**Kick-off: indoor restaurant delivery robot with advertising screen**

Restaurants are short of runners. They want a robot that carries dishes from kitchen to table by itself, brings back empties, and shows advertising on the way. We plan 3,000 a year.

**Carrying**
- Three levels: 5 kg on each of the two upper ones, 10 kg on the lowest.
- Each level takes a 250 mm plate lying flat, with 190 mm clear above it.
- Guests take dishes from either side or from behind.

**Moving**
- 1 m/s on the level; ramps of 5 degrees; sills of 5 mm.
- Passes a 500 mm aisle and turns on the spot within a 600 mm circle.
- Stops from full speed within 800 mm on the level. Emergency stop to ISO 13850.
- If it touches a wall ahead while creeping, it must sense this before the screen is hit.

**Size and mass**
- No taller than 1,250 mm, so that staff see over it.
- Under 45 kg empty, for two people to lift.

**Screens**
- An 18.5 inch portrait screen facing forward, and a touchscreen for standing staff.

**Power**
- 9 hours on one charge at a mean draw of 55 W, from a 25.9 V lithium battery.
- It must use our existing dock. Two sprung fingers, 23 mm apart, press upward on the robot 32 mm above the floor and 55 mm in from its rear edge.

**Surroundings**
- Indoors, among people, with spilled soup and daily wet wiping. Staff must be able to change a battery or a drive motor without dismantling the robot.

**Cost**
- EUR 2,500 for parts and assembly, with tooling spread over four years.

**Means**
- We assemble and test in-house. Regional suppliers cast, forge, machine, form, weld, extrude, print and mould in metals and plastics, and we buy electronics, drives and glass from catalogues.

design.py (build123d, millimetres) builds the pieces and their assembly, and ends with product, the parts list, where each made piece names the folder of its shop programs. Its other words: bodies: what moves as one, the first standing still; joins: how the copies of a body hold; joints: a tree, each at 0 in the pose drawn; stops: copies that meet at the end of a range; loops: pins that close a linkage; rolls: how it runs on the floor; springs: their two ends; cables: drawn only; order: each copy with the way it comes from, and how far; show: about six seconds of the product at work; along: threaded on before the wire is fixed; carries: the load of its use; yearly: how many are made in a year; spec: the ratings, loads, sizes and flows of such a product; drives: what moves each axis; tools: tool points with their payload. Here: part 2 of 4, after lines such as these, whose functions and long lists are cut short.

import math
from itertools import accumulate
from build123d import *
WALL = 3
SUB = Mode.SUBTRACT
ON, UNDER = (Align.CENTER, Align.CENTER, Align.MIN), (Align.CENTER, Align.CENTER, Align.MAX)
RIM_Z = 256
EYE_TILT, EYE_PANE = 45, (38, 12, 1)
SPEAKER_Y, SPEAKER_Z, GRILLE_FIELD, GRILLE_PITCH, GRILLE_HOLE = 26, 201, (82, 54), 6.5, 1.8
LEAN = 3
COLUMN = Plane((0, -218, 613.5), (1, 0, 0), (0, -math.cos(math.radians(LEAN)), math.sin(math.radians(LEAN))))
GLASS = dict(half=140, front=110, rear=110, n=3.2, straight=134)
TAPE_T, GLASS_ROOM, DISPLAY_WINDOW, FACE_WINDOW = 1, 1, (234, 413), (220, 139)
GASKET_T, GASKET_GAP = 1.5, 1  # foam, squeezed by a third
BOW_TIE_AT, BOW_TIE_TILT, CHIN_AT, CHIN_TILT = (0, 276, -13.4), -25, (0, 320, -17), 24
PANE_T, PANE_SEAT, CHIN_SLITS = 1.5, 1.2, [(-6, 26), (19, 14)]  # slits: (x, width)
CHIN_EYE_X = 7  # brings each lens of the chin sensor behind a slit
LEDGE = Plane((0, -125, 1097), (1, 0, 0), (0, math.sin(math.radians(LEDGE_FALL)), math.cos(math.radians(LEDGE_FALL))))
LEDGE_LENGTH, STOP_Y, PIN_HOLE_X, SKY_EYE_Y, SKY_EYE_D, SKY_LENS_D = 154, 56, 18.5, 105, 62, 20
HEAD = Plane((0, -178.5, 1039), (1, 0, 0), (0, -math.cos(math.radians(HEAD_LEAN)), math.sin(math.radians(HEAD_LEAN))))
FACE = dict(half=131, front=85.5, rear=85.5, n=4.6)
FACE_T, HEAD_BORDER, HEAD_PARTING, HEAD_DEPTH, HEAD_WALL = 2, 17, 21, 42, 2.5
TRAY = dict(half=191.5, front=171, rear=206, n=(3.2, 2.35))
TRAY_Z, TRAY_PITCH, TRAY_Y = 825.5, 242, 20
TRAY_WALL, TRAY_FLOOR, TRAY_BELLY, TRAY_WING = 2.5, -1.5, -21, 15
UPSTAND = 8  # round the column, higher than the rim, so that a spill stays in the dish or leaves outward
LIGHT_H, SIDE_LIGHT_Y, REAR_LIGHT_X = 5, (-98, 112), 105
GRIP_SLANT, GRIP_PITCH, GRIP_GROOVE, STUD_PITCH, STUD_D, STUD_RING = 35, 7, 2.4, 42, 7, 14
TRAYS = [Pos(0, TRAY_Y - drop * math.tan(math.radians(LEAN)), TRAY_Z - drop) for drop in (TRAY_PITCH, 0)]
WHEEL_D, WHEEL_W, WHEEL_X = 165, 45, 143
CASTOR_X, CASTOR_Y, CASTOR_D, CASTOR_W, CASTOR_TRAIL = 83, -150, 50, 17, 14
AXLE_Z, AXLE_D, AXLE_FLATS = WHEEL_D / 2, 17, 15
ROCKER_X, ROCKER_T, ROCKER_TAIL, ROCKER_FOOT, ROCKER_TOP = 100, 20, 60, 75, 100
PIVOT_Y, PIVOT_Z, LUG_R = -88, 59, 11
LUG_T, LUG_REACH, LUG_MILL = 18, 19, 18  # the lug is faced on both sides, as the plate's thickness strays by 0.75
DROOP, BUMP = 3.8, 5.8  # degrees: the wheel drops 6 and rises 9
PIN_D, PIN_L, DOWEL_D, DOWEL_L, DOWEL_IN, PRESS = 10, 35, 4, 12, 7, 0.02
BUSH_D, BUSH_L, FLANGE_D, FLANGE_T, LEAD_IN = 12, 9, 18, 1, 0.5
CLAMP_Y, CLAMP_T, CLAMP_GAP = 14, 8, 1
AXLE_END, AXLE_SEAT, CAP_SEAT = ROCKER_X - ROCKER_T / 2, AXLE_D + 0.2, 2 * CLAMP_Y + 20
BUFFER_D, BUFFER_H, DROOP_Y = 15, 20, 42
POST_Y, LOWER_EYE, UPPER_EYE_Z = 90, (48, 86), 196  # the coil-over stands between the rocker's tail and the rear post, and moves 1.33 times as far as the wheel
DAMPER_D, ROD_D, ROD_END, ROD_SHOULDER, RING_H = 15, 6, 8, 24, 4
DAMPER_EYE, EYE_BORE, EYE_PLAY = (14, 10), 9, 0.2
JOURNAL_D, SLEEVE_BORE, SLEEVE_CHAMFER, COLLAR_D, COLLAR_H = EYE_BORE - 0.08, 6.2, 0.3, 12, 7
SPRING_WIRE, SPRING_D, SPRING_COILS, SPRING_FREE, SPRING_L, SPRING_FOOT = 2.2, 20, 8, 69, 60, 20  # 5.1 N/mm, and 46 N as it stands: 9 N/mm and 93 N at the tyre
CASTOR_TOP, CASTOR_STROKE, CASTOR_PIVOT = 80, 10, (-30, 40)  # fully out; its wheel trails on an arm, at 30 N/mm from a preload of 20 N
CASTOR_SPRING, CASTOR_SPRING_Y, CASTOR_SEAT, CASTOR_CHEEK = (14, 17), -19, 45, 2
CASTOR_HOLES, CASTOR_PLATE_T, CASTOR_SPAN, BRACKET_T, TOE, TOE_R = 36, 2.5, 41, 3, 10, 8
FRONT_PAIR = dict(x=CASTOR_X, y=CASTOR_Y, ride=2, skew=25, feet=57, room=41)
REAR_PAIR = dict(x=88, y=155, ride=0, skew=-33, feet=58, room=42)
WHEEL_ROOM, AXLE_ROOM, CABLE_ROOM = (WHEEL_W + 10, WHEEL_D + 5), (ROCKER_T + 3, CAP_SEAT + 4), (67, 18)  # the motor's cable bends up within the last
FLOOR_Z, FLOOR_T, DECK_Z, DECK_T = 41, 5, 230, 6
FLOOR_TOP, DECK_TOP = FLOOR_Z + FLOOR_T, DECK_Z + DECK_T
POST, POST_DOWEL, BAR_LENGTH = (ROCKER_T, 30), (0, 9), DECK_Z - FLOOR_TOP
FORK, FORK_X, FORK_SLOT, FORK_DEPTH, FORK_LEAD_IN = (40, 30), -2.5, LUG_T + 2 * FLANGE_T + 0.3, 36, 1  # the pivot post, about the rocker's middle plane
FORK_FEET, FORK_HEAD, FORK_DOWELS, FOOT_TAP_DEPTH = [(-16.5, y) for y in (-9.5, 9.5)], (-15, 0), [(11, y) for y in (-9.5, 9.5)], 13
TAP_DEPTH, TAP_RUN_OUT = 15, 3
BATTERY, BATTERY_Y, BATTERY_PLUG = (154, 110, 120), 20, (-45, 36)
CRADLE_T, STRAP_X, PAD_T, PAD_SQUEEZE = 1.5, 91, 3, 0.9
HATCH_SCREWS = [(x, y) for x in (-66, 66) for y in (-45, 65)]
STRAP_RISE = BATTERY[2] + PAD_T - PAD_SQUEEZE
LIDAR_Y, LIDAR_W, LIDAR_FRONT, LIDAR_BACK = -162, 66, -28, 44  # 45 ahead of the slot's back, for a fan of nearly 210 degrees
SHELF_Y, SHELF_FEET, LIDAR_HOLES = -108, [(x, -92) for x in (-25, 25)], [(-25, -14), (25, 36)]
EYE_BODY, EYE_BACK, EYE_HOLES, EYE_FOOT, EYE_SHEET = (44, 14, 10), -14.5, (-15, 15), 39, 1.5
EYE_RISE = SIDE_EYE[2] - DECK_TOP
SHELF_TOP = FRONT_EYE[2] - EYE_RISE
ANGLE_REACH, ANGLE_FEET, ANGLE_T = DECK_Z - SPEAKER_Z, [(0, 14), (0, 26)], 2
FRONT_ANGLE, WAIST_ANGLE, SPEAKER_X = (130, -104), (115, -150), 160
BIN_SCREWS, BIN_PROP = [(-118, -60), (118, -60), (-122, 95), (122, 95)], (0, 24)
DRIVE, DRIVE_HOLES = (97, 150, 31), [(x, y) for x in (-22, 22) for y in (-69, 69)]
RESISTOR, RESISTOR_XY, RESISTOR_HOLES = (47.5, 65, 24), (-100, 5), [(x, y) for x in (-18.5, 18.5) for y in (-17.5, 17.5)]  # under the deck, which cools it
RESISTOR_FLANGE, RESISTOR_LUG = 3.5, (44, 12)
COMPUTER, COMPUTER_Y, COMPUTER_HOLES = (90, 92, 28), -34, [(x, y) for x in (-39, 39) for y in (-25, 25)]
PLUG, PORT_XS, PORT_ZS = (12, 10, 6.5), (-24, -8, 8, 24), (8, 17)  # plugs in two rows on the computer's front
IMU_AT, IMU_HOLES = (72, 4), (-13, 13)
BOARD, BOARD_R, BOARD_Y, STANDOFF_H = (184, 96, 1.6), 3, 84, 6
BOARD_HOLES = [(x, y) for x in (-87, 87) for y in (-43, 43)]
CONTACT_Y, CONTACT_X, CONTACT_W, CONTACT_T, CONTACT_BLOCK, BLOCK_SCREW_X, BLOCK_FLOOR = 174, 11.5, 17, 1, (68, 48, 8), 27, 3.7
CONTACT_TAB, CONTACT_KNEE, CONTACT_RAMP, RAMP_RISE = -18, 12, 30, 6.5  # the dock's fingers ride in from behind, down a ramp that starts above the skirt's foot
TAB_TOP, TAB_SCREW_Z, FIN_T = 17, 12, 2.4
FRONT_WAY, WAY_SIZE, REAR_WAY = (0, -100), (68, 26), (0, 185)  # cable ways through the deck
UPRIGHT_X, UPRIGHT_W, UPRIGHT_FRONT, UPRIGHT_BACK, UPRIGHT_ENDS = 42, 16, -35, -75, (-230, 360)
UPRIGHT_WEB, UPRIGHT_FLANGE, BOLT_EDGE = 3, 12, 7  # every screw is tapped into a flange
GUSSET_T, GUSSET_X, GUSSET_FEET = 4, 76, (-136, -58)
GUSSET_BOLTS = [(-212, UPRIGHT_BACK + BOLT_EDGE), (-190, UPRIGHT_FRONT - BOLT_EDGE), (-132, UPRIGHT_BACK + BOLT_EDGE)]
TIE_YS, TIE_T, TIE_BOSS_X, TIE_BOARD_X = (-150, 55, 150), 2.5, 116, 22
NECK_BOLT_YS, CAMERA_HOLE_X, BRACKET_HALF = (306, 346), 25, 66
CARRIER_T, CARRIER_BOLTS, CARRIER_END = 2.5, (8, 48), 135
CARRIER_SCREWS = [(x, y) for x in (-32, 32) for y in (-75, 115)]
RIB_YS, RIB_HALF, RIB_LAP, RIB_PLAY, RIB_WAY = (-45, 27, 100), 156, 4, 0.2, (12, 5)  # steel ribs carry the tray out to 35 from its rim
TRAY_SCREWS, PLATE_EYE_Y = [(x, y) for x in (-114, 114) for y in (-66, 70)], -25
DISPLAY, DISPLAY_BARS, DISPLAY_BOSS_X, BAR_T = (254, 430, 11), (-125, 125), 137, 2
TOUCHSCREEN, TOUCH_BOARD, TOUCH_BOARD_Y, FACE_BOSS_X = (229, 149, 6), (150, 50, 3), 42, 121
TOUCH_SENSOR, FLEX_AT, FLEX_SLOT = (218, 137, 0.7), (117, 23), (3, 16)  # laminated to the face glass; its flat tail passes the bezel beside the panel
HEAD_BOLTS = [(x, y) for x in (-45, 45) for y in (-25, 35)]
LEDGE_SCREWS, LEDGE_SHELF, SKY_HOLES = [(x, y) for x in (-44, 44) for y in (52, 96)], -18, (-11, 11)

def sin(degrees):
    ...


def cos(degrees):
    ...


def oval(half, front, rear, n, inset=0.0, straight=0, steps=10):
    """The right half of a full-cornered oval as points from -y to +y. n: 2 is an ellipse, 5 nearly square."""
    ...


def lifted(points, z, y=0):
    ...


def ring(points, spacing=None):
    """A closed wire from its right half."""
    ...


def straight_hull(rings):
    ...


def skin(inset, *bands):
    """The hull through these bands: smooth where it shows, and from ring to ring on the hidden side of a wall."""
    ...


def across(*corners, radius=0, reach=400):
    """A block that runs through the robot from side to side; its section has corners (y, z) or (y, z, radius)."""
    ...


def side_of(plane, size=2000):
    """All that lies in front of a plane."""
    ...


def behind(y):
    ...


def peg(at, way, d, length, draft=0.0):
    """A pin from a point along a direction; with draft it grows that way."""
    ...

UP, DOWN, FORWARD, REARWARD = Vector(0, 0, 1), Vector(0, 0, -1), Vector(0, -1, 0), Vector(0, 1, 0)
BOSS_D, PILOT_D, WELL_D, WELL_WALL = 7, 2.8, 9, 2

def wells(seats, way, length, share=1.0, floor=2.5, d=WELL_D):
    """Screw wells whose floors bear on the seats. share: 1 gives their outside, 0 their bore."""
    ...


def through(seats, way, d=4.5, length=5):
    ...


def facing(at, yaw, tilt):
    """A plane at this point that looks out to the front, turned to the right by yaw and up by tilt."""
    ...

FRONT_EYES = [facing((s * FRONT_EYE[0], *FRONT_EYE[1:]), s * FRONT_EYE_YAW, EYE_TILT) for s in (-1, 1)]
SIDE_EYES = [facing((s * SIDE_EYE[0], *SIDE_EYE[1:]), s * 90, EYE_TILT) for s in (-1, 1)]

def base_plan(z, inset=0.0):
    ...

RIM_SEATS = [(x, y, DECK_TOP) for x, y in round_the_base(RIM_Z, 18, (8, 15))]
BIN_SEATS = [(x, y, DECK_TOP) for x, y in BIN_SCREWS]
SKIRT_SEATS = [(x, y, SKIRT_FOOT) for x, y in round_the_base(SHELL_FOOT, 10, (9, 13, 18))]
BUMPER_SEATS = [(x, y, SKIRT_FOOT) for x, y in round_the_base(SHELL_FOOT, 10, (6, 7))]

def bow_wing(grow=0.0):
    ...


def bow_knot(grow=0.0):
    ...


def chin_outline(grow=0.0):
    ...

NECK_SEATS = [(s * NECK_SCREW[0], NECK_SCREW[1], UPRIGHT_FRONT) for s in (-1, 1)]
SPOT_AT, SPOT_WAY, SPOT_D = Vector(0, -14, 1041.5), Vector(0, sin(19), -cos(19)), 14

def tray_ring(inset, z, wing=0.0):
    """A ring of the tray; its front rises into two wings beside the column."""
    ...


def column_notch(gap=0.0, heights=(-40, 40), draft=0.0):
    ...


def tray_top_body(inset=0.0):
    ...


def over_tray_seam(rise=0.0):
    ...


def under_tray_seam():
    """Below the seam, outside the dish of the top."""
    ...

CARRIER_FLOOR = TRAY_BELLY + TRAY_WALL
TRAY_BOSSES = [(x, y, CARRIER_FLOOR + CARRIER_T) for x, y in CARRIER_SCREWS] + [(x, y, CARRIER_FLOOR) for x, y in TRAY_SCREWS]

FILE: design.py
def make_tray_top():
    with BuildPart() as top:
        add(tray_top_body())
        add(column_notch(TRAY_WALL, (TRAY_FLOOR - 1, UPSTAND), -1) & behind(10 - TRAY["front"]))
        add(tray_top_body(TRAY_WALL), mode=SUB)
        add(under_tray_seam(), mode=SUB)
        add([peg(at, UP, BOSS_D, TRAY_FLOOR - 1 - at[2], 0.7) for at in TRAY_BOSSES])
        add([column_notch(draft=1), *(peg(at, UP, PILOT_D, TRAY_FLOOR - 2.2 - at[2], -0.5) for at in TRAY_BOSSES)], mode=SUB)
    return top.part


def tray_belly_body(inset=0.0):
    curve = [(58, TRAY_BELLY, 0), (42, -20.2, 2.5), (28, -18.4, 10), (16, -15.5, 20), (8, -12, 32), (3, -8.2, 50), (0.6, -LIGHT_H, 75)]
    forward = lambda p, i: Vector(p.X, min(p.Y, p.Y * (TRAY["front"] - 0.35 * i) / (TRAY["front"] - i)), p.Z)  # the flat runs on under the carrier's root
    rings = [[forward(p, i) for p in tray_ring(i + inset * sin(slope), z + inset * cos(slope))] for i, z, slope in curve]
    return skin(inset, rings, [rings[-1], tray_ring(inset - 0.1, TRAY_WING + 8 + inset)])


def light_zone(side, gap=0.0):
    """Where a light strip lies in the tray's edge: side is -1 or 1, or 0 for the rear."""
    x0, x1, y0, y1 = (-REAR_LIGHT_X, REAR_LIGHT_X, 150, 230) if not side else (*sorted((side * 150, side * 210)), *SIDE_LIGHT_Y)
    return Solid.make_box(x1 - x0 - 2 * gap, y1 - y0 - 2 * gap, 40, Plane((x0 + gap, y0 + gap, -LIGHT_H + 0.5)))


def make_tray_underside():
    with BuildPart() as under:
        add(tray_belly_body())
        add(tray_belly_body(TRAY_WALL), mode=SUB)
        add([over_tray_seam(), column_notch(), *(light_zone(side) for side in (-1, 0, 1))], mode=SUB)
        add(peg((0, PLATE_EYE_Y, TRAY_BELLY - 1), UP, SPOT_D, 5), mode=SUB)
        with Locations(*[Plane((x, y, TRAY_BELLY), z_dir=DOWN) for x, y, _ in TRAY_BOSSES]):  # the screws lie flush
            CounterSinkHole(2.3, 3.5, depth=4, counter_sink_angle=90)
    return under.part


def light_band(side, outer, inner, height, gap):
    with BuildPart() as band:
        add(straight_hull([tray_ring(outer, z) for z in (-LIGHT_H + 0.5, -LIGHT_H + 0.5 + height)]))
        add(straight_hull([tray_ring(inner, z) for z in (-10, 10)]), mode=SUB)
        add(light_zone(side, gap), mode=Mode.INTERSECT)
    return band.part


def make_side_light():
    return light_band(1, 0.2, 3, LIGHT_H - 0.6, 0.2)


def make_rear_light():
    return light_band(0, 0.2, 3, LIGHT_H - 0.6, 0.2)


def make_tray_pad():
    with BuildSketch() as field:
        add(Face(ring(tray_ring(23, 0))))
        add(column_notch(TRAY_WALL + 6, (0, 1)).faces().sort_by(Axis.Z)[0], mode=SUB)
    face = field.face()
    grid = [Vector(row * STUD_PITCH * 5 / 6 + GRIP_PITCH / 2, (k + row % 2 / 2) * STUD_PITCH).rotate(Axis.Z, GRIP_SLANT) for row in range(-6, 7) for k in range(-6, 7)]
    studs = [p for p in grid if face.is_inside(p) and face.outer_wire().distance_to(p) > STUD_RING / 2 + 2]
    with BuildPart() as pad:
        add(straight_hull([tray_ring(17.5, 0), tray_ring(17.6, 2.2)]))
        add(column_notch(TRAY_WALL + 0.5), mode=SUB)
        with BuildSketch(Plane.XY.offset(1.5)):  # slanted grip ribs, and staggered rows of ringed studs among them
            with Locations(Rot(0, 0, GRIP_SLANT)):
                with GridLocations(GRIP_PITCH, 1, 55, 1):
                    Rectangle(GRIP_GROOVE, 500)
            add(face, mode=Mode.INTERSECT)
            with Locations(*studs):
                Circle(STUD_RING / 2)
                Circle(STUD_D / 2, mode=SUB)
        extrude(amount=2, mode=SUB)
    return pad.part


# ---------------------------------------------------------------- chassis and column frame

M3, M4, M5, M6 = 3, 4, 5, 6  # tapped holes
TAP_DRILLS = {3: 2.5, 4: 3.3, 5: 4.2, 6: 5}
FREE = {3: 3.4, 4: 4.5, 5: 5.5, 6: 6.6}  # clearance holes
CLINCH = {4: (5.4, 7.9), 5: (6.4, 8.7)}  # hole and body of self-clinching nuts


def folded(path, thickness, radius):
    """The section of a bent sheet as corners (u, v, radius): path is one face, and the metal lies to its left."""
    points = [Vector(p) for p in path]
    ways = [(b - a).normalized() for a, b in zip(points, points[1:])]
    near, far = [], []
    for k, p in enumerate(points):
        a, b = ways[max(k - 1, 0)], ways[min(k, len(ways) - 1)]
        q, turn = p + UP.cross(a + b) * (thickness / (1 + a.dot(b))), a.cross(b).Z
        radii = (0, 0) if abs(turn) < 1e-9 else (radius + thickness, radius) if turn > 0 else (radius, radius + thickness)
        near.append((p.X, p.Y, radii[0]))
        far.append((q.X, q.Y, radii[1]))
    return near + far[::-1]


def outline(corners, radius=0):
    """A sketch through corners (u, v) or (u, v, radius)."""
    with BuildSketch() as shape:
        Polygon(*[c[:2] for c in corners], align=None)
        for c in corners:
            if r := c[2] if len(c) > 2 else radius:
                fillet(shape.vertices().sort_by_distance(c[:2])[0], r)
    return shape.sketch


def lengthwise(corners, y0, y1):
    """A bent section (x, z) that runs from y0 to y1."""
    return Solid.extrude(Plane.XZ.offset(-y0) * outline(corners).face(), (0, y1 - y0, 0))


def drilled(points, d, z, depth):
    return [peg((x, y, z), UP, d, depth) for x, y in points]


def spots(place, points):
    return [tuple((place * Pos(*p)).position)[:2] for p in points]


def flat(eye):
    """The place on the plate from which a sensor's bracket rises."""
    return Pos(*eye.origin - UP * EYE_RISE) * Rot(0, 0, math.degrees(math.atan2(eye.x_dir.Y, eye.x_dir.X)))


SIDES = (-1, 1)
CASTOR_KINDS = [FRONT_PAIR, FRONT_PAIR, REAR_PAIR, REAR_PAIR]
CASTORS = [Pos(s * kind["x"], kind["y"]) for s, kind in zip(2 * SIDES, CASTOR_KINDS)]
CASTOR_BRACKETS = [place * Pos(0, 0, FLOOR_TOP) * Rot(0, 0, s * kind["skew"]) for s, kind, place in zip(2 * SIDES, CASTOR_KINDS, CASTORS)]
CASTOR_PATTERN = [(a * CASTOR_HOLES / 2, b * CASTOR_HOLES / 2) for a in SIDES for b in SIDES]
CASTOR_FEET = [p for kind, place in zip(CASTOR_KINDS, CASTOR_BRACKETS) for p in spots(place, [(s * kind["feet"], 0) for s in SIDES])]
FORKS, POSTS = ([Pos(s * ROCKER_X, y, FLOOR_TOP) * Rot(0, 0, 90 - s * 90) for s in SIDES] for y in (PIVOT_Y, POST_Y))
POST_CENTRES, DROOP_STOPS = ([(s * ROCKER_X, y) for s in SIDES] for y in (POST_Y, DROOP_Y))
FORK_HEADS = [p for fork in FORKS for p in spots(fork, [FORK_HEAD])]
STRAP_HOLES = [(s * STRAP_X, 0) for s in SIDES]
BATTERY_AT = Pos(0, BATTERY_Y, FLOOR_Z) * Rot(0, 0, 90)
DRIVE_AT = Pos(0, BATTERY_Y, DECK_Z) * Rot(0, 180, 0)  # over the hatch, through which it is changed
RESISTOR_AT = Pos(*RESISTOR_XY, DECK_Z) * Rot(0, 180, 0)
BLOCK_HOLES = [(s * BLOCK_SCREW_X, 0) for s in SIDES]
EYE_FEET = [(x, EYE_FOOT) for x in EYE_HOLES]
FRONT_ANGLES = [Pos(s * FRONT_ANGLE[0], FRONT_ANGLE[1], DECK_Z) * Rot(0, 180, 0) for s in SIDES]
SPEAKER_ANGLES = [Pos(s * SPEAKER_X, SPEAKER_Y, DECK_Z) * Rot(0, 0, s * 90) * Rot(0, 180, 0) for s in SIDES]
WAIST_ANGLES = [Pos(s * WAIST_ANGLE[0], WAIST_ANGLE[1], DECK_TOP) for s in SIDES]
ANGLES = FRONT_ANGLES + SPEAKER_ANGLES + WAIST_ANGLES
BOARD_AT = Pos(0, BOARD_Y, DECK_TOP + STANDOFF_H)
COMPUTER_AT = Pos(0, COMPUTER_Y, DECK_TOP)
IMU_PLACE = Pos(*IMU_AT, DECK_TOP)
CONTACT_AT = Pos(0, CONTACT_Y, FLOOR_Z)
LIDAR_AT = Pos(0, LIDAR_Y, SHELF_TOP)


def make_floor_plate():
    with BuildPart() as plate:
        with BuildSketch():
            add(Face(ring(lifted(base_plan(FLOOR_TOP, WALL + 0.5), 0))))
            for place, kind in zip(CASTORS, CASTOR_KINDS):
                with Locations(place):
                    Circle(kind["room"], mode=SUB)
            for s in SIDES:  # a hub motor drops out here, with its cable, once its axle cap is off
                with Locations((s * WHEEL_X, 0)):
                    RectangleRounded(*WHEEL_ROOM, 10, mode=SUB)
                with Locations((s * (ROCKER_X + 5), 0)):
                    RectangleRounded(AXLE_ROOM[0] + 10, AXLE_ROOM[1], 4, mode=SUB)
                with Locations((s * AXLE_END, 0)):
                    SlotOverall(2 * (AXLE_END - CABLE_ROOM[0]), CABLE_ROOM[1], mode=SUB)
            with Locations((0, BATTERY_Y)):  # the battery comes up through here on its hatch
                RectangleRounded(BATTERY[1] + 7, BATTERY[0] + 3, 3, mode=SUB)
                RectangleRounded(47, 2 * STRAP_X + 21, 4, mode=SUB)
            with Locations((0, CONTACT_Y + CONTACT_TAB + 2)):  # the contacts' tabs pass here
                RectangleRounded(46, 16, 4, mode=SUB)
            clear = [(FREE[6], POST_CENTRES), (FREE[5], [p for fork in FORKS for p in spots(fork, FORK_FEET)])]
            tapped = [(M5, CASTOR_FEET + HATCH_SCREWS + SHELF_FEET),
                      (M4, [p[:2] for p in SKIRT_SEATS + BUMPER_SEATS] + spots(CONTACT_AT, BLOCK_HOLES) + DROOP_STOPS)]
            for d, points in clear + tapped:
                with Locations(*points):
                    Circle(d / 2, mode=SUB)
        extrude(amount=FLOOR_T)
    return plate.part


def make_battery_hatch():
    half = [(28, -87), (28, -66), (73, -66), (73, -24), (64, -15), (64, 15), (73, 24), (73, 103), (28, 103), (28, 128)]
    with BuildPart() as hatch:
        with BuildSketch():
            add(outline(half + [(-x, y) for x, y in half[::-1]], 5))
            for d, points in ((FREE[5], HATCH_SCREWS), (M5, spots(BATTERY_AT, STRAP_HOLES))):
                with Locations(*points):
                    Circle(d / 2, mode=SUB)
        extrude(amount=FLOOR_T)
    return hatch.part


def make_deck_plate():
    """In front its edge backs the waist cover; behind, the rear shell slides down past it."""
    with BuildPart() as plate:
        with BuildSketch():
            add(Face(ring(lifted(base_plan(RIM_Z, WALL + 0.5)[:6] + base_plan(RIM_Z, 7)[6:], 0))))
            with Locations(FRONT_WAY):
                RectangleRounded(*WAY_SIZE, 10, mode=SUB)
            with Locations(REAR_WAY):  # open to the rear: the switch and the socket pass here with their shell
                RectangleRounded(124, 80, 10, mode=SUB)
            clear = [(FREE[6], POST_CENTRES + FORK_HEADS), (4.2, spots(BOARD_AT, BOARD_HOLES)),
                     (DOWEL_D + 0.1, [p for fork, post in zip(FORKS, POSTS) for p in spots(fork, FORK_DOWELS) + spots(post, [POST_DOWEL])])]
            small = [p[:2] for p in RIM_SEATS + BIN_SEATS] + [BIN_PROP] + spots(DRIVE_AT, DRIVE_HOLES) + spots(COMPUTER_AT, COMPUTER_HOLES)
            small += [p for place in ANGLES for p in spots(place, ANGLE_FEET)] + spots(RESISTOR_AT, RESISTOR_HOLES)
            sensors = spots(IMU_PLACE, [(0, y) for y in IMU_HOLES]) + [p for eye in SIDE_EYES for p in spots(flat(eye), EYE_FEET)]
            tapped = [(M5, [(s * GUSSET_X, y) for s in SIDES for y in GUSSET_FEET]), (M4, small), (M3, sensors)]
            for d, points in clear + tapped:
                with Locations(*points):
                    Circle(d / 2, mode=SUB)
        extrude(amount=DECK_T)
    return plate.part


def blind_hole(d, depth, drill, run_out):
    """Half the section (r, z) of a tapped or reamed hole that rises from z = 0, from the drill's point to the chamfer at its mouth."""
    end = depth + run_out
    return [(0, end + 0.3 * drill), (drill / 2, end), (drill / 2, depth), (d / 2, depth), (d / 2, 0.2), (d / 2 + 0.2, 0)]


POST_HOLE = (M6, TAP_DEPTH, TAP_DRILLS[M6], TAP_RUN_OUT)
FOOT_HOLE = (M5, FOOT_TAP_DEPTH, TAP_DRILLS[M5], TAP_RUN_OUT)
DOWEL_HOLE = (DOWEL_D - PRESS, DOWEL_IN + 0.5, DOWEL_D - 0.1, 1)


POST_ENDS = [(POST_HOLE, [(0, 0)], 0, UP), (POST_HOLE, [(0, 0)], BAR_LENGTH, DOWN), (DOWEL_HOLE, [POST_DOWEL], BAR_LENGTH, DOWN)]
FORK_ENDS = [(FOOT_HOLE, FORK_FEET, 0, UP), (POST_HOLE, [FORK_HEAD], BAR_LENGTH, DOWN), (DOWEL_HOLE, FORK_DOWELS, BAR_LENGTH, DOWN)]


def end_bores(ends):
    return [Plane((*p, z), z_dir=way) * turned((0, 0), *blind_hole(*hole)[::-1]) for hole, points, z, way in ends for p in points]


def make_post():
    """Stands behind a rocker, between floor plate and deck, and holds the upper eye of its coil-over. A dowel in the deck keeps it square."""
    with BuildPart() as post:
        Box(*POST, BAR_LENGTH, align=ON)
        add([*end_bores(POST_ENDS), peg((-POST[0] / 2, 0, UPPER_EYE_Z - FLOOR_TOP), (1, 0, 0), M6, POST[0])], mode=SUB)
    return post.part


def make_pivot_post():
    """Stands between floor plate and deck, and holds a rocker's pin in its fork. Two dowels in the deck set the wheel's toe. +x points out of the robot."""
    with BuildPart() as post:
        with Locations((FORK_X, 0)):
            Box(*FORK, BAR_LENGTH, align=ON)
        with BuildSketch(Plane.XZ):
            SlotCenterToCenter(2 * FORK_DEPTH, FORK_SLOT, rotation=90)
        extrude(amount=FORK[1], both=True, mode=SUB)
        chamfer(post.edges().filter_by(Axis.Y).group_by(Axis.Z)[0].sort_by(Axis.X)[1:3], FORK_LEAD_IN)
        with Locations(Plane((FORK_X + FORK[0] / 2, 0, PIVOT_Z - FLOOR_TOP), z_dir=(1, 0, 0))):
            CounterSinkHole((PIN_D - PRESS) / 2, PIN_D / 2 + LEAD_IN, depth=FORK[0], counter_sink_angle=90)
        add(end_bores(FORK_ENDS), mode=SUB)
    return post.part


CLAMP_FACE, AXLE_ROOF = AXLE_Z - AXLE_FLATS / 2 + CLAMP_GAP, AXLE_Z + AXLE_FLATS / 2


def rocker_blank():
    nose, chin = PIVOT_Y - LUG_R, PIVOT_Z - LUG_R
    return across((nose, chin, 10), (PIVOT_Y + LUG_R, chin, 10), (-40, ROCKER_FOOT, 20), (ROCKER_TAIL, ROCKER_FOOT, 3), (ROCKER_TAIL, ROCKER_TOP, 8),
                  (-36, ROCKER_TOP, 25), (nose, PIVOT_Z + LUG_R, 10), reach=ROCKER_T / 2)


def make_rocker():
    """y and z are the robot's."""
    with BuildPart() as rocker:
        add(rocker_blank())
        for width, roof in ((CAP_SEAT, CLAMP_FACE), (AXLE_SEAT, AXLE_ROOF)):  # milled, for the cap and the axle's flat
            with Locations((0, 0, roof)):
                Box(2 * ROCKER_T, width, 30, align=UNDER, mode=SUB)
        with BuildSketch():  # the lug's faces
            with Locations(*[(s * (LUG_T + LUG_MILL) / 2, PIVOT_Y) for s in SIDES]):
                SlotCenterToCenter(2 * LUG_REACH, LUG_MILL, rotation=90)
        extrude(amount=ROCKER_TOP, mode=SUB)
        with Locations(*[Plane((s * LUG_T / 2, PIVOT_Y, PIVOT_Z), z_dir=(s, 0, 0)) for s in SIDES]):  # H7 seat of the bushes
            CounterSinkHole(BUSH_D / 2, BUSH_D / 2 + LEAD_IN, depth=LUG_T, counter_sink_angle=90)
        add(drilled([(0, s * CLAMP_Y) for s in SIDES], M6, 0, 2 * ROCKER_TOP) + [peg((-ROCKER_T / 2, *LOWER_EYE), (1, 0, 0), M6, ROCKER_T)], mode=SUB)
    return rocker.part


def make_axle_cap():
    with BuildPart() as cap:
        with BuildSketch():
            RectangleRounded(ROCKER_T, CAP_SEAT - 1, 3)
            with Locations((0, -CLAMP_Y), (0, CLAMP_Y)):
                Circle(FREE[6] / 2, mode=SUB)
        extrude(amount=CLAMP_T)
    return cap.part


def swung(point, pivot, angle):
    """Where a point (y, z) comes to when its arm turns about a pivot (y, z)."""
    return Vector(0, *pivot) + (Vector(0, *point) - Vector(0, *pivot)).rotate(Axis.X, angle)


def eye_to_eye(angle=0):
    return Vector(0, POST_Y, UPPER_EYE_Z) - swung(LOWER_EYE, (PIVOT_Y, PIVOT_Z), angle)

DAMPER_L, JOURNAL_L = eye_to_eye().length, DAMPER_EYE[1] + EYE_PLAY
DAMPER_IN, DAMPER_OUT = DAMPER_L - eye_to_eye(BUMP).length, eye_to_eye(-DROOP).length - DAMPER_L


def make_damper_sleeve():
    """Screwed tight to the rocker or the post; a damper's eye turns on it, between its collar and the screw's head."""
    bore, collar, journal, end = SLEEVE_BORE / 2, COLLAR_D / 2, JOURNAL_D / 2, COLLAR_H + JOURNAL_L
    return turned((bore, 0), (collar, 0), (collar, COLLAR_H), (journal, COLLAR_H), (journal, end - SLEEVE_CHAMFER), (journal - SLEEVE_CHAMFER, end), (bore, end))


def tube(outside, inside, length):
    with BuildPart() as part:
        with BuildSketch():
            Circle(outside / 2)
            Circle(inside / 2, mode=SUB)
        extrude(amount=length)
    return part.part


def make_spring():
    return tube(SPRING_D, SPRING_D - 2 * SPRING_WIRE, SPRING_L)


def castor_rise(kind):
    return CASTOR_TOP - kind["ride"] - FLOOR_TOP


def castor_bridge(kind):
    """The front and the rear bracket differ in the pitch of their feet, so that neither fits the other's place."""
    rise, span, toe = castor_rise(kind), CASTOR_SPAN, kind["feet"] + TOE
    with BuildPart() as bracket:
        add(lengthwise(folded([(-toe, 0), (-span, 0), (-span, rise), (span, rise), (span, 0), (toe, 0)], BRACKET_T, 3), -26, 26))
        fillet(bracket.edges().filter_by(Axis.Z).filter_by(lambda e: abs(e.center().X) > toe - 1), TOE_R)
        add(drilled([(s * kind["feet"], 0) for s in SIDES], FREE[5], 0, BRACKET_T) + drilled(CASTOR_PATTERN, CLINCH[5][0], rise, BRACKET_T), mode=SUB)
    return bracket.part


def make_castor_bracket():
    return castor_bridge(FRONT_PAIR)


def make_rear_castor_bracket():
    return castor_bridge(REAR_PAIR)


def make_battery_cradle():
    half, ear = BATTERY[1] / 2 + 0.5 + CRADLE_T, STRAP_X + 9
    plan = [(45, 90, 0), (45, 22, 4), (ear, 22, 4), (ear, -22, 4), (45, -22, 4), (45, -90, 0)]
    with BuildPart() as cradle:
        add(across(*folded([(-half, 24), (-half, 0), (half, 0), (half, 24)], CRADLE_T, 1.5)))
        with BuildSketch():
            add(outline(plan + [(-x, y, r) for x, y, r in plan[::-1]]))
            with Locations(*STRAP_HOLES):
                Circle(FREE[5] / 2, mode=SUB)
        extrude(amount=30, mode=Mode.INTERSECT)
    return cradle.part


def make_battery_strap():
    half, toe, rise = BATTERY[0] / 2 + PAD_T - PAD_SQUEEZE, STRAP_X + 9, STRAP_RISE
    with BuildPart() as strap:
        add(lengthwise(folded([(-toe, 0), (-half, 0), (-half, rise), (half, rise), (half, 0), (toe, 0)], CRADLE_T, 1.5), -20, 20))
        add(drilled(STRAP_HOLES, FREE[5], 0, CRADLE_T), mode=SUB)
    return strap.part


def make_battery_pad():
    with BuildPart() as pad:
        with BuildSketch():
            RectangleRounded(100, 38, 4)
        extrude(amount=PAD_T)
    return pad.part


def make_lidar_shelf():
    plan = [(40, -80, 0), (40, -122, 3), (104, -122, 6), (104, -152, 6), (44, -186, 6)]
    with BuildPart() as shelf:
        add(across(*folded([(-190, SHELF_TOP - BRACKET_T), (SHELF_Y, SHELF_TOP - BRACKET_T), (SHELF_Y, FLOOR_TOP), (-82, FLOOR_TOP)], BRACKET_T, 3)))
        with BuildSketch(Plane.XY.offset(FLOOR_TOP)):
            add(outline(plan + [(-x, y, r) for x, y, r in plan[::-1]]))
            for d, points in ((FREE[5], SHELF_FEET), (FREE[3], spots(LIDAR_AT, LIDAR_HOLES)), (M3, [p for eye in FRONT_EYES for p in spots(flat(eye), EYE_FEET)])):
                with Locations(*points):
                    Circle(d / 2, mode=SUB)
        extrude(amount=100, mode=Mode.INTERSECT)
    return shelf.part


EYE_PLANE = facing((0, 0, EYE_RISE), 0, EYE_TILT)
EYE_SCREW_Z = EYE_BACK + EYE_BODY[2] / 2


def make_sensor_bracket():
    tip = EYE_PLANE.from_local_coords((0, -EYE_BODY[1] / 2 - EYE_SHEET, EYE_BACK + EYE_BODY[2]))
    knee = tip.Y + tip.Z / math.tan(math.radians(EYE_TILT))
    with BuildPart() as bracket:
        add(across(*folded([(tip.Y, tip.Z), (knee, 0), (EYE_FOOT + 8, 0)], EYE_SHEET, 1.5), reach=EYE_BODY[0] / 2))
        add(drilled(EYE_FEET, FREE[3], 0, EYE_SHEET), mode=SUB)
        add([peg(EYE_PLANE.from_local_coords((x, -10, EYE_SCREW_Z)), EYE_PLANE.y_dir, FREE[3], 4) for x in EYE_HOLES], mode=SUB)
    return bracket.part


def make_cover_angle():
    with BuildPart() as angle:
        add(across(*folded([(0, ANGLE_REACH + 7), (0, 0), (ANGLE_FEET[1][1] + 8, 0)], ANGLE_T, 2), reach=10))
        add([*drilled(ANGLE_FEET, FREE[4], 0, ANGLE_T), peg((0, 0, ANGLE_REACH), REARWARD, FREE[4], ANGLE_T)], mode=SUB)
    return angle.part


def in_column(y, depth):
    """(y, z) in the robot of a point on the column."""
    return tuple(COLUMN.from_local_coords((0, y, depth)))[1:]


UPRIGHT_SIDE = UPRIGHT_X + UPRIGHT_W / 2


def make_right_gusset():
    front, back = GUSSET_FEET[0] - 12, GUSSET_FEET[1] + 9
    side = [(back, DECK_TOP - 1, 0), (back, 254, 5), (-116, 268, 14), (-140, 380, 30), (*in_column(-195, UPRIGHT_BACK - 2), 30), (*in_column(-112, UPRIGHT_BACK - 2), 5),
            (*in_column(-112, UPRIGHT_FRONT - 8), 5), (*in_column(-205, UPRIGHT_FRONT + 5), 20), (-174, 382, 20), (-174, 275, 20), (front, 252, 4), (front, DECK_TOP - 1, 0)]
    with BuildPart() as gusset:
        add(lengthwise(folded([(UPRIGHT_SIDE, 520), (UPRIGHT_SIDE, DECK_TOP), (FORK_HEADS[1][0] + 9, DECK_TOP)], GUSSET_T, 4), -220, 0))
        add(across(*side), mode=Mode.INTERSECT)
        add(drilled([(GUSSET_X, y) for y in GUSSET_FEET], FREE[5], DECK_TOP, GUSSET_T) + drilled(FORK_HEADS[1:], FREE[6], DECK_TOP, GUSSET_T), mode=SUB)
        add([peg((UPRIGHT_SIDE, *in_column(*bolt)), (1, 0, 0), FREE[6], GUSSET_T) for bolt in GUSSET_BOLTS], mode=SUB)
    return gusset.part


def make_left_gusset():
    with BuildPart() as gusset:
        add(make_right_gusset())
        mirror(about=Plane.YZ, mode=Mode.REPLACE)
    return gusset.part


UPRIGHT_MIDDLE = (UPRIGHT_FRONT + UPRIGHT_BACK) / 2


def upright_section():
    """A hollow profile with two thick flanges."""
    with BuildSketch() as section:
        RectangleRounded(UPRIGHT_W, UPRIGHT_FRONT - UPRIGHT_BACK, 1)
        RectangleRounded(UPRIGHT_W - 2 * UPRIGHT_WEB, UPRIGHT_FRONT - UPRIGHT_BACK - 2 * UPRIGHT_FLANGE, 2, mode=SUB)
    return section.sketch


def upright_holes():
    """Tapped holes as (mouth, way, thread, length). They set the heights of all that the column carries."""
    carriers = [tuple(COLUMN.to_local_coords((tray * Pos(0, *on_tray(rise, CARRIER_BOLT_DEPTH))).position))[1:] for tray in TRAYS for rise in CARRIER_BOLTS]
    spot = lambda x, y, depth: Vector(x, UPRIGHT_MIDDLE - depth, y - UPRIGHT_ENDS[0])
    return ([(spot(UPRIGHT_W / 2, *p), Vector(-1, 0, 0), d, UPRIGHT_W) for d, points in ((M6, GUSSET_BOLTS), (M5, carriers)) for p in points]
            + [(spot(0, y, UPRIGHT_FRONT), REARWARD, M5, UPRIGHT_FLANGE) for y in TIE_YS + NECK_BOLT_YS])


def make_upright():
    with BuildPart() as upright:
        extrude(upright_section(), UPRIGHT_ENDS[1] - UPRIGHT_ENDS[0])
        add([peg(*hole) for hole in upright_holes()], mode=SUB)
    return upright.part


def flat_bar(length, width, thickness, holes):
    with BuildPart() as bar:
        with BuildSketch():
            RectangleRounded(length, width, 5)
            for x, d in holes:
                with Locations((-x, 0), (x, 0)):
                    Circle(d / 2, mode=SUB)
        extrude(amount=thickness)
    return bar.part


def make_cross_tie():
    return flat_bar(2 * TIE_BOSS_X + 16, 26, TIE_T, [(TIE_BOSS_X, FREE[4]), (UPRIGHT_X, FREE[5]), (TIE_BOARD_X, FREE[3])])


def make_display_bar():
    return flat_bar(2 * DISPLAY_BOSS_X + 14, 24, BAR_T, [(DISPLAY_BOSS_X, FREE[4])])


def make_touchscreen_bar():
    return flat_bar(2 * FACE_BOSS_X + 14, 24, BAR_T, [(FACE_BOSS_X, FREE[4])])


def on_tray(rise, depth):
    """(y, z) on a tray of the column's point at this depth, rise above the seam."""
    return COLUMN.origin.Y + (TRAY_Z + rise - COLUMN.origin.Z) * math.tan(math.radians(LEAN)) - depth / cos(LEAN) - TRAY_Y, rise


CARRIER_HALF, CARRIER_BOLT_DEPTH = UPRIGHT_SIDE + 0.1, UPRIGHT_BACK + BOLT_EDGE
CARRIER_RIM = TRAY_FLOOR - TRAY_WALL


def make_tray_carrier():
    """A channel that reaches back under the tray. Its two ears grip the uprights, and its web butts on their backs."""
    half, top, heel = CARRIER_HALF + CARRIER_T, CARRIER_BOLTS[1] + 11, CARRIER_FLOOR + 2 * CARRIER_T + 0.5
    root = on_tray(heel, UPRIGHT_BACK)[0]
    side = [(CARRIER_END, CARRIER_FLOOR - 1, 0), (CARRIER_END, CARRIER_RIM, 3), (*on_tray(CARRIER_RIM, UPRIGHT_BACK - 8), 5), (*on_tray(top, UPRIGHT_BACK), 5),
            (*on_tray(top, CARRIER_BOLT_DEPTH + 12), 5), (*on_tray(heel, CARRIER_BOLT_DEPTH + 12), 5), (root, heel, 0), (root, CARRIER_FLOOR - 1, 0)]
    with BuildPart() as carrier:
        add(lengthwise(folded([(-half, top + 5), (-half, CARRIER_FLOOR), (half, CARRIER_FLOOR), (half, top + 5)], CARRIER_T, 2.5), -200, 200))
        add(across(*side), mode=Mode.INTERSECT)
        add(drilled(CARRIER_SCREWS, FREE[4], CARRIER_FLOOR, CARRIER_T) + drilled([(0, PLATE_EYE_Y), (0, 60)], 70, CARRIER_FLOOR, CARRIER_T), mode=SUB)
        add([peg((-60, *on_tray(rise, CARRIER_BOLT_DEPTH)), (1, 0, 0), FREE[5], 120) for rise in CARRIER_BOLTS], mode=SUB)
        with Locations(*[(0, y, CARRIER_RIM - RIB_LAP) for y in RIB_YS]):  # notches for the ribs
            Box(3 * half, CARRIER_T + RIB_PLAY, 2 * RIB_LAP, align=ON, mode=SUB)
    return carrier.part


def make_tray_rib():
    """Half-lapped over both flanges of the carrier, and welded there on both sides. z is the tray's."""
    foot, lap, inner, outer = CARRIER_FLOOR + CARRIER_T, CARRIER_RIM - RIB_LAP, CARRIER_HALF - RIB_PLAY / 2, CARRIER_HALF + CARRIER_T + RIB_PLAY / 2
    half = [(RIB_WAY[0] / 2, foot + RIB_WAY[1], 2), (RIB_WAY[0] / 2, foot, 0), (inner - CARRIER_T, foot, 0), (inner, foot + CARRIER_T, 0), (inner, lap, 0), (outer, lap, 0), (outer, foot, 0),
            (RIB_HALF - 46, foot, 0), (RIB_HALF, lap - 1, 1.5), (RIB_HALF, CARRIER_RIM, 1.5)]
    with BuildPart() as rib:
        with BuildSketch(Plane.XZ):
            add(outline(half + [(-x, z, r) for x, z, r in half[::-1]]))
        extrude(amount=CARRIER_T / 2, both=True)
    return rib.part


def meeting(a, b):
    """(y, z) where two planes that run from side to side meet."""
    p = a.origin + a.y_dir * ((b.origin - a.origin).dot(b.z_dir) / a.y_dir.dot(b.z_dir))
    return p.Y, p.Z


BRACKET_FACE = COLUMN.offset(UPRIGHT_FRONT + BRACKET_T)
CAMERA_Y = BOW_TIE_AT[1]


def make_head_bracket():
    """Up the front of the uprights, back along the head, and on as a shelf under the ledge."""
    slope, shelf = HEAD.offset(-HEAD_DEPTH), LEDGE.offset(LEDGE_SHELF)
    path = [tuple(BRACKET_FACE.from_local_coords((0, CAMERA_Y - 12)))[1:], meeting(BRACKET_FACE, slope), meeting(slope, shelf), tuple(shelf.from_local_coords((0, SKY_EYE_Y + 14)))[1:]]
    holes = [(BRACKET_FACE, FREE[5], [(s * UPRIGHT_X, y) for s in SIDES for y in NECK_BOLT_YS]), (BRACKET_FACE, CLINCH[4][0], [p[:2] for p in NECK_SEATS]),
             (BRACKET_FACE, FREE[3], [(s * CAMERA_HOLE_X, CAMERA_Y) for s in SIDES]), (BRACKET_FACE, 14, [(0, CAMERA_Y)]), (slope, CLINCH[4][0], HEAD_BOLTS), (slope, 26, [(0, 0)]),
             (shelf, FREE[4], LEDGE_SCREWS), (shelf, 26, [(0, STOP_Y)]), (shelf, FREE[3], [(x, SKY_EYE_Y) for x in SKY_HOLES]), (shelf, 12, [(0, SKY_EYE_Y)])]
    with BuildPart() as bracket:
        add(across(*folded(path[::-1], BRACKET_T, 3), reach=BRACKET_HALF))
        add([peg(plane.from_local_coords((*p, 1)), -plane.z_dir, d, BRACKET_T + 2) for plane, d, points in holes for p in points], mode=SUB)
        with BuildSketch(BRACKET_FACE.offset(1)):  # room for the chin sensor
            with Locations((CHIN_EYE_X, CHIN_AT[1] + 5)):
                RectangleRounded(52, 32, 4)
        extrude(amount=-BRACKET_T - 2, mode=SUB)
        with BuildSketch(shelf.offset(1)):  # the shelf narrows with the ledge
            for s in SIDES:
                Polygon((s * 70, 80), (s * 70, 130), (s * 36, 130), align=None)
        extrude(amount=-BRACKET_T - 2, mode=SUB)
    return bracket.part


CONTACTS = [(s * CONTACT_X, 0) for s in SIDES]
BLOCK_SEATS = [(x, y, 0) for x, y in BLOCK_HOLES]
FIN_Y, PAD_Z = CONTACT_TAB + CONTACT_T, -CONTACT_BLOCK[2] - CONTACT_T


def block_body(inset=0.0):
    slope = Vector(0, sin(CONTACT_RAMP), -cos(CONTACT_RAMP))
    with BuildPart() as body:
        with BuildSketch(Plane.XY.offset(inset)):
            RectangleRounded(CONTACT_BLOCK[0] - 2 * inset, CONTACT_BLOCK[1] - 2 * inset, 6 - inset)
        extrude(amount=-CONTACT_BLOCK[2], taper=2)
        add(side_of(Plane(Vector(0, CONTACT_KNEE, PAD_Z) - slope * (CONTACT_T + 0.05 + inset), (1, 0, 0), slope)), mode=SUB)
    return body.part


def make_contact_block():
    """The contacts lie on its floor and its ramp. Their tabs are screwed to a fin, above the floor plate, so that nothing stands in their faces."""
    with BuildPart() as block:
        add(block_body())
        add(block_body(2), mode=SUB)
        add(wells(BLOCK_SEATS, DOWN, CONTACT_BLOCK[2] - 1, d=8.4))
        with BuildSketch(Plane.XY.offset(1 - CONTACT_BLOCK[2])):
            with Locations((0, FIN_Y + FIN_T / 2)):
                Rectangle(2 * CONTACT_X + CONTACT_W + 2, FIN_T)
        extrude(amount=TAB_TOP + CONTACT_BLOCK[2] - 1, taper=0.5)
        add(wells(BLOCK_SEATS, DOWN, 8, 0, BLOCK_FLOOR, 8.4) + through(BLOCK_SEATS, DOWN), mode=SUB)
        for x, _ in CONTACTS:
            with Locations((x, FIN_Y, PAD_Z)):  # the tab's way, and room for its bend
                Box(CONTACT_W + 0.6, 3, 4, align=(Align.CENTER, Align.MAX, Align.MIN), mode=SUB)
                Box(CONTACT_W + 0.6, 2.2, 2, align=ON, mode=SUB)
            with BuildSketch(Plane.XZ.offset(-FIN_Y)):  # the screw's slot, open to the top
                with Locations((x, TAB_TOP)):
                    SlotCenterToCenter(2 * (TAB_TOP - TAB_SCREW_Z), FREE[3], rotation=90)
            extrude(amount=-FIN_T, mode=SUB)
    return block.part


def make_charging_contact():
    tip = (CONTACT_KNEE + RAMP_RISE / math.tan(math.radians(CONTACT_RAMP)), PAD_Z + RAMP_RISE)
    with BuildPart() as contact:
        add(across(*folded([(CONTACT_TAB, TAB_TOP), (CONTACT_TAB, PAD_Z), (CONTACT_KNEE, PAD_Z), tip], CONTACT_T, 1), reach=CONTACT_W / 2))
        add(peg((0, CONTACT_TAB, TAB_SCREW_Z), REARWARD, 3.2, CONTACT_T), mode=SUB)
    return contact.part


# ---------------------------------------------------------------- panes

def pane(sketch, thickness):
    with BuildPart() as sheet:
        extrude(sketch, thickness)
    return sheet.part


def glass_tape(shape, window, tail=False):
    """A frame of double-sided foam tape, on which a cover glass is bedded."""
    with BuildSketch() as frame:
        add(Face(ring(lifted(oval(**shape, inset=2 * GLASS_ROOM), 0))))
        RectangleRounded(window[0] + 2, window[1] + 2, 6, mode=SUB)
        if tail:
            with Locations((FLEX_AT[0] + FLEX_SLOT[0] / 2, FLEX_AT[1])):
                RectangleRounded(20, FLEX_SLOT[1], 2, align=(Align.MAX, Align.CENTER), mode=SUB)
    return pane(frame.sketch, TAPE_T)


def make_display_tape():
    return glass_tape(GLASS, DISPLAY_WINDOW)


def make_face_tape():
    return glass_tape(FACE, FACE_WINDOW, tail=True)


def panel_gasket(panel, window):
    """Self-adhesive foam that keeps dust from a panel's face, and lets its steel frame and the bezel grow apart."""
    with BuildSketch() as frame:
        RectangleRounded(*panel[:2], 3)
        RectangleRounded(*window, 3, mode=SUB)
    return pane(frame.sketch, GASKET_T)


def make_display_gasket():
    return panel_gasket(DISPLAY, DISPLAY_WINDOW)


def make_face_gasket():
    return panel_gasket(TOUCHSCREEN, FACE_WINDOW)


def make_wing_window():
    return pane(bow_wing(), PANE_T)


def make_knot_window():
    return pane(bow_knot(), PANE_T)


def make_sensor_window():
    with BuildPart() as window:
        with BuildSketch():
            SlotOverall(*EYE_PANE[:2])
        extrude(amount=EYE_PANE[2])
    return window.part


def make_ceiling_window():
    return tube(SKY_EYE_D, SKY_LENS_D + 0.3, EYE_PANE[2])


def make_chin_insert():
    with BuildPart() as insert:
        with BuildSketch():
            add(chin_outline())
            for x, width in CHIN_SLITS:
                with Locations((x, 0)):
                    RectangleRounded(width, 5, 1.5, mode=SUB)
        extrude(amount=PANE_T)
    return insert.part


# ---------------------------------------------------------------- bought parts

def turned(*profile):
    with BuildPart() as part:
        with BuildSketch(Plane.XZ):
            Polygon(*profile, align=None)
        revolve(axis=Axis.Z)
    return part.part


def make_screw(standard, d, length):
    if standard == "WOOD":
        return turned((0, -length), (0.05 * d, -length), (d / 2, 1.2 * d - length), (d / 2, -d / 2), (d, 0), (0.4 * d, 0), (0, -0.45 * d))
    kind = {"ISO4762": "cap", "ISO7380": "button", "TAPPING": "pan"}[standard]
    head, height, key = {"cap": {3: (5.5, 3, 2.5), 6: (10, 6, 5)}, "button": {4: (7.6, 2.2, 2.5), 5: (9.5, 2.75, 3), 6: (10.5, 3.3, 4)}, "pan": {3.5: (6.6, 2.9, 2.4)}}[kind][d]
    crown = {"cap": [(head / 2, 0.9 * height), (0.45 * head, height)], "button": [(head / 2, 0.15 * height), (0.45 * head, 0.4 * height), (0.2 * head + 0.3, height)], "pan": [(head / 2, 0.58 * height), (0.34 * head, height)]}[kind]
    tip = [(0.1 * d, -length), (d / 2, 0.8 * d - length)] if kind == "pan" else [(0.39 * d, -length), (d / 2, 0.12 * d - length)]
    with BuildPart() as screw:
        add(turned((0, -length), *tip, (d / 2, 0), (head / 2, 0), *crown, (0, height)))
        with BuildSketch(Plane.XY.offset(height)):
            RegularPolygon(key / 2, 6, major_radius=False)
        extrude(amount=-0.55 * height, mode=SUB)
    return screw.part


def make_nut(d, flats, height):
    with BuildPart() as nut:
        with BuildSketch():
            RegularPolygon(flats / 2, 6, major_radius=False)
            Circle(d / 2, mode=SUB)
        extrude(amount=height)
    return nut.part


def make_dowel(d, length):
    end = d / 10
    return turned((0, 0), (d / 2 - end, 0), (d / 2, end), (d / 2, length - end), (d / 2 - end, length), (0, length))


def make_clinch_nut(d):
    shank, body = (size / 2 for size in CLINCH[d])
    return turned((d / 2, -0.9), (shank, -0.9), (shank, 0), (body, 0), (body, 2), (d / 2, 2))


def make_hub_stator():
    """Hollow axle with two flats, the 27 wound teeth, and the encoder's board. +z points out of the robot."""
    end = AXLE_END - WHEEL_X
    with BuildPart() as stator:
        with BuildSketch():
            Circle(59.5)
            with PolarLocations(51, 27):
                Rectangle(20, 3, mode=SUB)
            with PolarLocations(25, 6):
                Circle(8, mode=SUB)
        extrude(amount=11, both=True)
        add(turned((0, end), (AXLE_D / 2, end), (AXLE_D / 2, -13), (11, -13), (11, -12.5), (30, -12.5), (30, -11.5), (11, -11.5), (11, 13), (AXLE_D / 2, 13), (AXLE_D / 2, 23), (0, 23)))
        with Locations(*[(s * (AXLE_FLATS / 2 + 2), 0, end) for s in SIDES]):
            Box(4, 20, ROCKER_T, align=ON, mode=SUB)
        add(peg((0, 0, end), UP, 8, 45), mode=SUB)
    return stator.part


def make_hub_rotor():
    """The magnet rim between two covers, with the bearing seats and the lip seal."""
    return turned((0, 25.5), (22, 25.5), (26, 23), (52, 20), (58, 22), (66, 22), (66, -22), (58, -22), (52, -20), (26, -23), (22, -25.5), (AXLE_D / 2 + 0.05, -25.5), (AXLE_D / 2 + 0.05, -23.5),
                  (15, -23.5), (15, -23), (17.5, -23), (17.5, -14), (22, -14), (24, -17), (60, -16), (60, 16), (24, 17), (22, 14), (17.5, 14), (17.5, 23), (15, 23), (15, 23.5), (0, 23.5))


def make_hub_bearing():
    """6003-2RS."""
    return turned((8.53, 0), (11.4, 0), (11.4, 0.5), (15, 0.5), (15, 0), (17.5, 0), (17.5, 10), (15, 10), (15, 9.5), (11.4, 9.5), (11.4, 10), (8.53, 10))


def make_tyre():
    r, half = WHEEL_D / 2, WHEEL_W / 2
    grooves = [p for z in (-7, 7) for p in ((r, z - 1.2), (r - 2, z - 1), (r - 2, z + 1), (r, z + 1.2))]
    with BuildPart() as tyre:
        with BuildSketch(Plane.XZ):
            add(outline([(66, -half), (r, -half, 8), *grooves, (r, half, 8), (66, half)]))
        revolve(axis=Axis.Z)
        with Locations((0, 0, -half), (0, 0, half)):  # cushion holes in both walls
            with PolarLocations(71, 36):
                Cylinder(2.2, 16, mode=SUB)
        with Locations((0, 0, 5 - half), (0, 0, half - 5)):  # tread blocks on both shoulders
            with PolarLocations(r, 36, 5):
                Box(5, 2.5, 14, mode=SUB)
    return tyre.part


def make_castor_plate():
    """With the upper race and the king pin; z = 0 is the mounting face."""
    with BuildPart() as plate:
        with BuildSketch():
            RectangleRounded(CASTOR_HOLES + 12, CASTOR_HOLES + 12, 5)
            with Locations(*CASTOR_PATTERN):
                Circle(FREE[5] / 2, mode=SUB)
        extrude(amount=-CASTOR_PLATE_T)
        add(turned((0, -2), (18, -2), (18, -8), (5, -8), (5, -15.1), (9, -15.1), (9, -17), (0, -17)))
    return plate.part


CASTOR_HUB, CASTOR_LEG = (CASTOR_TRAIL, CASTOR_D / 2), CASTOR_W / 2 + 1


def castor_swing(rise):
    """The angle through which a castor's arm turns while its wheel rises so far."""
    reach, drop = math.dist(CASTOR_PIVOT, CASTOR_HUB), CASTOR_PIVOT[1] - CASTOR_HUB[1]
    return math.degrees(math.asin(drop / reach) - math.asin((drop - rise) / reach))


def make_castor_fork():
    """With the arm's pin, and slots in which the axle meets both its stops. z = 0 is the floor, with the wheel fully out."""
    crown, roof, inside = CASTOR_TOP - 15, CASTOR_SEAT + CASTOR_SPRING[1], CASTOR_LEG + CASTOR_CHEEK + 0.2
    low, high = (swung(CASTOR_HUB, CASTOR_PIVOT, angle) for angle in (0, castor_swing(CASTOR_STROKE)))
    with BuildPart() as fork:
        add(across((-28, crown), (-37, 35, 5), (-8, 32, 10), (8, 18, 5), (21, 19, 5), (24, 40, 8), (13, crown), reach=inside + CASTOR_CHEEK))
        Box(2 * inside, 100, 2 * roof, mode=SUB)
        add(peg((0, 0, roof), UP, 18.4, crown - roof), mode=SUB)
        add(turned((5.05, crown), (18, crown), (18, crown + 6.95), (5.05, crown + 6.95)))
        with BuildSketch(Plane((low + high) / 2, high - low, (1, 0, 0))):
            SlotOverall((high - low).length + 6, 6.7)
        extrude(amount=2 * inside, both=True, mode=SUB)
        add(peg((-inside - CASTOR_CHEEK - 1, *CASTOR_PIVOT), (1, 0, 0), 6, 2 * (inside + CASTOR_CHEEK + 1)))
    return fork.part


def make_castor_arm():
    """With the spring's seat and the wheel's axle, in the fork's coordinates."""
    (y, z), (trail, hub), half, axle = CASTOR_PIVOT, CASTOR_HUB, CASTOR_LEG + CASTOR_CHEEK, CASTOR_LEG + 2 * CASTOR_CHEEK + 1
    seat_end = CASTOR_SPRING_Y + CASTOR_SPRING[0] / 2
    with BuildPart() as arm:
        add(across((y - 5, CASTOR_SEAT, 4), (y - 5, z - 5, 4), (seat_end, z - 5), (trail, hub - 7, 4), (trail + 8, hub + 1, 4), (seat_end + 4, CASTOR_SEAT, 4), reach=half))
        with Locations((0, seat_end)):
            Box(2 * CASTOR_LEG, 50, 2 * CASTOR_TOP, align=(Align.CENTER, Align.MIN, Align.CENTER), mode=SUB)
        add(peg((-half, y, z), (1, 0, 0), 6.08, 2 * half), mode=SUB)
        add(peg((-axle, trail, hub), (1, 0, 0), 6, 2 * axle))
    return arm.part


def make_castor_spring():
    return tube(CASTOR_SPRING[0], 4, CASTOR_SPRING[1])


def make_castor_wheel():
    r, half = CASTOR_D / 2, CASTOR_W / 2
    with BuildPart() as wheel:
        with BuildSketch(Plane.XZ):
            side = [(3.04, half + 0.9), (7, half + 0.9), (7, half - 2), (16, half - 2), (17, half), (r, half, 4)]
            add(outline(side + [(p[0], -p[1], *p[2:]) for p in side[::-1]]))
        revolve(axis=Axis.Z)
    return wheel.part


def make_bush():
    """z = 0 is the underside of its flange."""
    bore, back = PIN_D / 2 + 0.03, BUSH_D / 2 + 0.025
    return turned((bore, FLANGE_T - BUSH_L), (back - 0.3, FLANGE_T - BUSH_L), (back, FLANGE_T - BUSH_L + 0.6), (back, 0), (FLANGE_D / 2, 0), (FLANGE_D / 2, FLANGE_T), (bore, FLANGE_T))


def make_buffer(height):
    """A rubber cylinder on an M4 stud."""
    r = BUFFER_D / 2
    return turned((0, -FLOOR_T), (M4 / 2, -FLOOR_T), (M4 / 2, 0), (r, 0), (r, height - 1), (r - 1, height), (0, height))


DAMPER_MOUTH = ROD_SHOULDER + RING_H + DAMPER_IN
PISTON_Z, SEAT_R = DAMPER_MOUTH + 6 + DAMPER_OUT, SPRING_D / 2 + 0.5


def with_eye(body, z):
    """Adds a damper's eye, lined with PTFE."""
    start = (-DAMPER_EYE[1] / 2, 0, z)
    with BuildPart() as part:
        add([body, peg(start, (1, 0, 0), *DAMPER_EYE)])
        add(peg(start, (1, 0, 0), EYE_BORE, DAMPER_EYE[1]), mode=SUB)
    return part.part


def make_damper_tube():
    """With the spring's collar and the upper eye. In all parts of the damper, z = 0 is the lower eye."""
    r, bore, seat, low, high, cap = DAMPER_D / 2, ROD_D / 2 + 0.03, SPRING_FOOT + SPRING_L, DAMPER_MOUTH + 5, PISTON_Z + 9 + DAMPER_IN, DAMPER_L - 11
    return with_eye(turned((0, high), (6, high), (6, low), (bore, low), (bore, DAMPER_MOUTH), (r, DAMPER_MOUTH), (r, seat), (SEAT_R, seat), (SEAT_R, seat + 3), (r, seat + 3),
                           (r, cap), (4, cap + 2), (4, DAMPER_L), (0, DAMPER_L)), DAMPER_L)


def make_damper_rod():
    r, tip = ROD_D / 2, ROD_SHOULDER - ROD_END
    return turned((0, tip), (M5 / 2, tip), (M5 / 2, ROD_SHOULDER), (r, ROD_SHOULDER), (r, PISTON_Z), (5.95, PISTON_Z), (5.95, PISTON_Z + 6), (0, PISTON_Z + 6))


def make_damper_eye():
    """With the spring's seat; it is screwed on the rod once the spring is on."""
    r, floor = DAMPER_D / 2, ROD_SHOULDER - ROD_END - 2
    return with_eye(turned((0, 0), (4.5, 0), (4.5, SPRING_FOOT - 3), (SEAT_R, SPRING_FOOT - 2), (SEAT_R, SPRING_FOOT), (r, SPRING_FOOT), (r, ROD_SHOULDER),
                           (M5 / 2, ROD_SHOULDER), (M5 / 2, floor), (0, floor)), 0)


def make_well_plug():
    """Seals a screw well in the bin's floor; z = 0 is its top."""
    return turned((0, -4), (2, -4), (2, 0), (5.65, 0), (5.45, -7), (4.8, -8), (0, -8))


def make_grommet():
    """z = 0 is the underside of its flange."""
    with BuildPart() as grommet:
        for grow, z, height in ((3, 0, 1.5), (0.15, -DECK_T, DECK_T), (0.6, -DECK_T - 1.5, 1.5), (-1.5, -10, 20)):  # flange, sleeve, bead, bore
            with BuildSketch(Plane.XY.offset(z)):
                RectangleRounded(WAY_SIZE[0] + 2 * grow, WAY_SIZE[1] + 2 * grow, 10 + grow)
            extrude(amount=height, mode=Mode.ADD if grow > 0 else SUB)
    return grommet.part


def make_battery():
    with BuildPart() as battery:
        Box(*BATTERY, align=ON)
        chamfer(battery.edges(), 3)
        for side, width in ((1, 24), (-1, 10)):  # keyed plugs for power, and for the gauge that reads charge and temperature
            with Locations((BATTERY_PLUG[0], side * BATTERY_PLUG[1], BATTERY[2])):
                Box(16, width, 12, align=ON)
    return battery.part


def finned_case(size, flange, holes, along):
    """An electronics case with cooling fins, on a base plate with two ears."""
    width, length, height = size
    body = (width - 2 * flange, length) if along == "x" else (width, length - 2 * flange)
    with BuildPart() as case:
        Box(width, length, 3, align=ON)
        Box(*body, height - 6, align=ON)
        with GridLocations(body[0] / 9, 1, 9, 1):
            Box(2, body[1], height, align=ON)
        add(drilled(holes, FREE[4], 0, 3), mode=SUB)
    return case.part


def make_servo_drive():
    return finned_case(DRIVE, 13, DRIVE_HOLES, "y")


def make_brake_resistor():
    """z = 0 is its base."""
    width, length, height = RESISTOR
    with BuildPart() as resistor:
        Box(width, length, RESISTOR_FLANGE, align=ON)
        Box(27, length, height - 3, align=ON)
        with GridLocations(5, 1, 6, 1):
            Box(2, length, height, align=ON)
        add(peg((0, -RESISTOR_LUG[0], RESISTOR_LUG[1]), REARWARD, 4, 2 * RESISTOR_LUG[0]))
        add(drilled(RESISTOR_HOLES, FREE[4], 0, RESISTOR_FLANGE), mode=SUB)
    return resistor.part


def keyed_plug(mouth, width=PLUG[0]):
    """A plug in its socket. mouth: a plane on the socket's face, with x along the row."""
    with BuildPart() as body:
        with BuildSketch(mouth) as section:
            Rectangle(width, PLUG[2])
            chamfer(section.vertices().group_by(Axis.Y)[0], 1.5)
        extrude(amount=PLUG[1])
    return body.part


FRONT_PORTS = [[Plane((x, -COMPUTER[1] / 2, z), (1, 0, 0), FORWARD) for x in PORT_XS] for z in PORT_ZS]
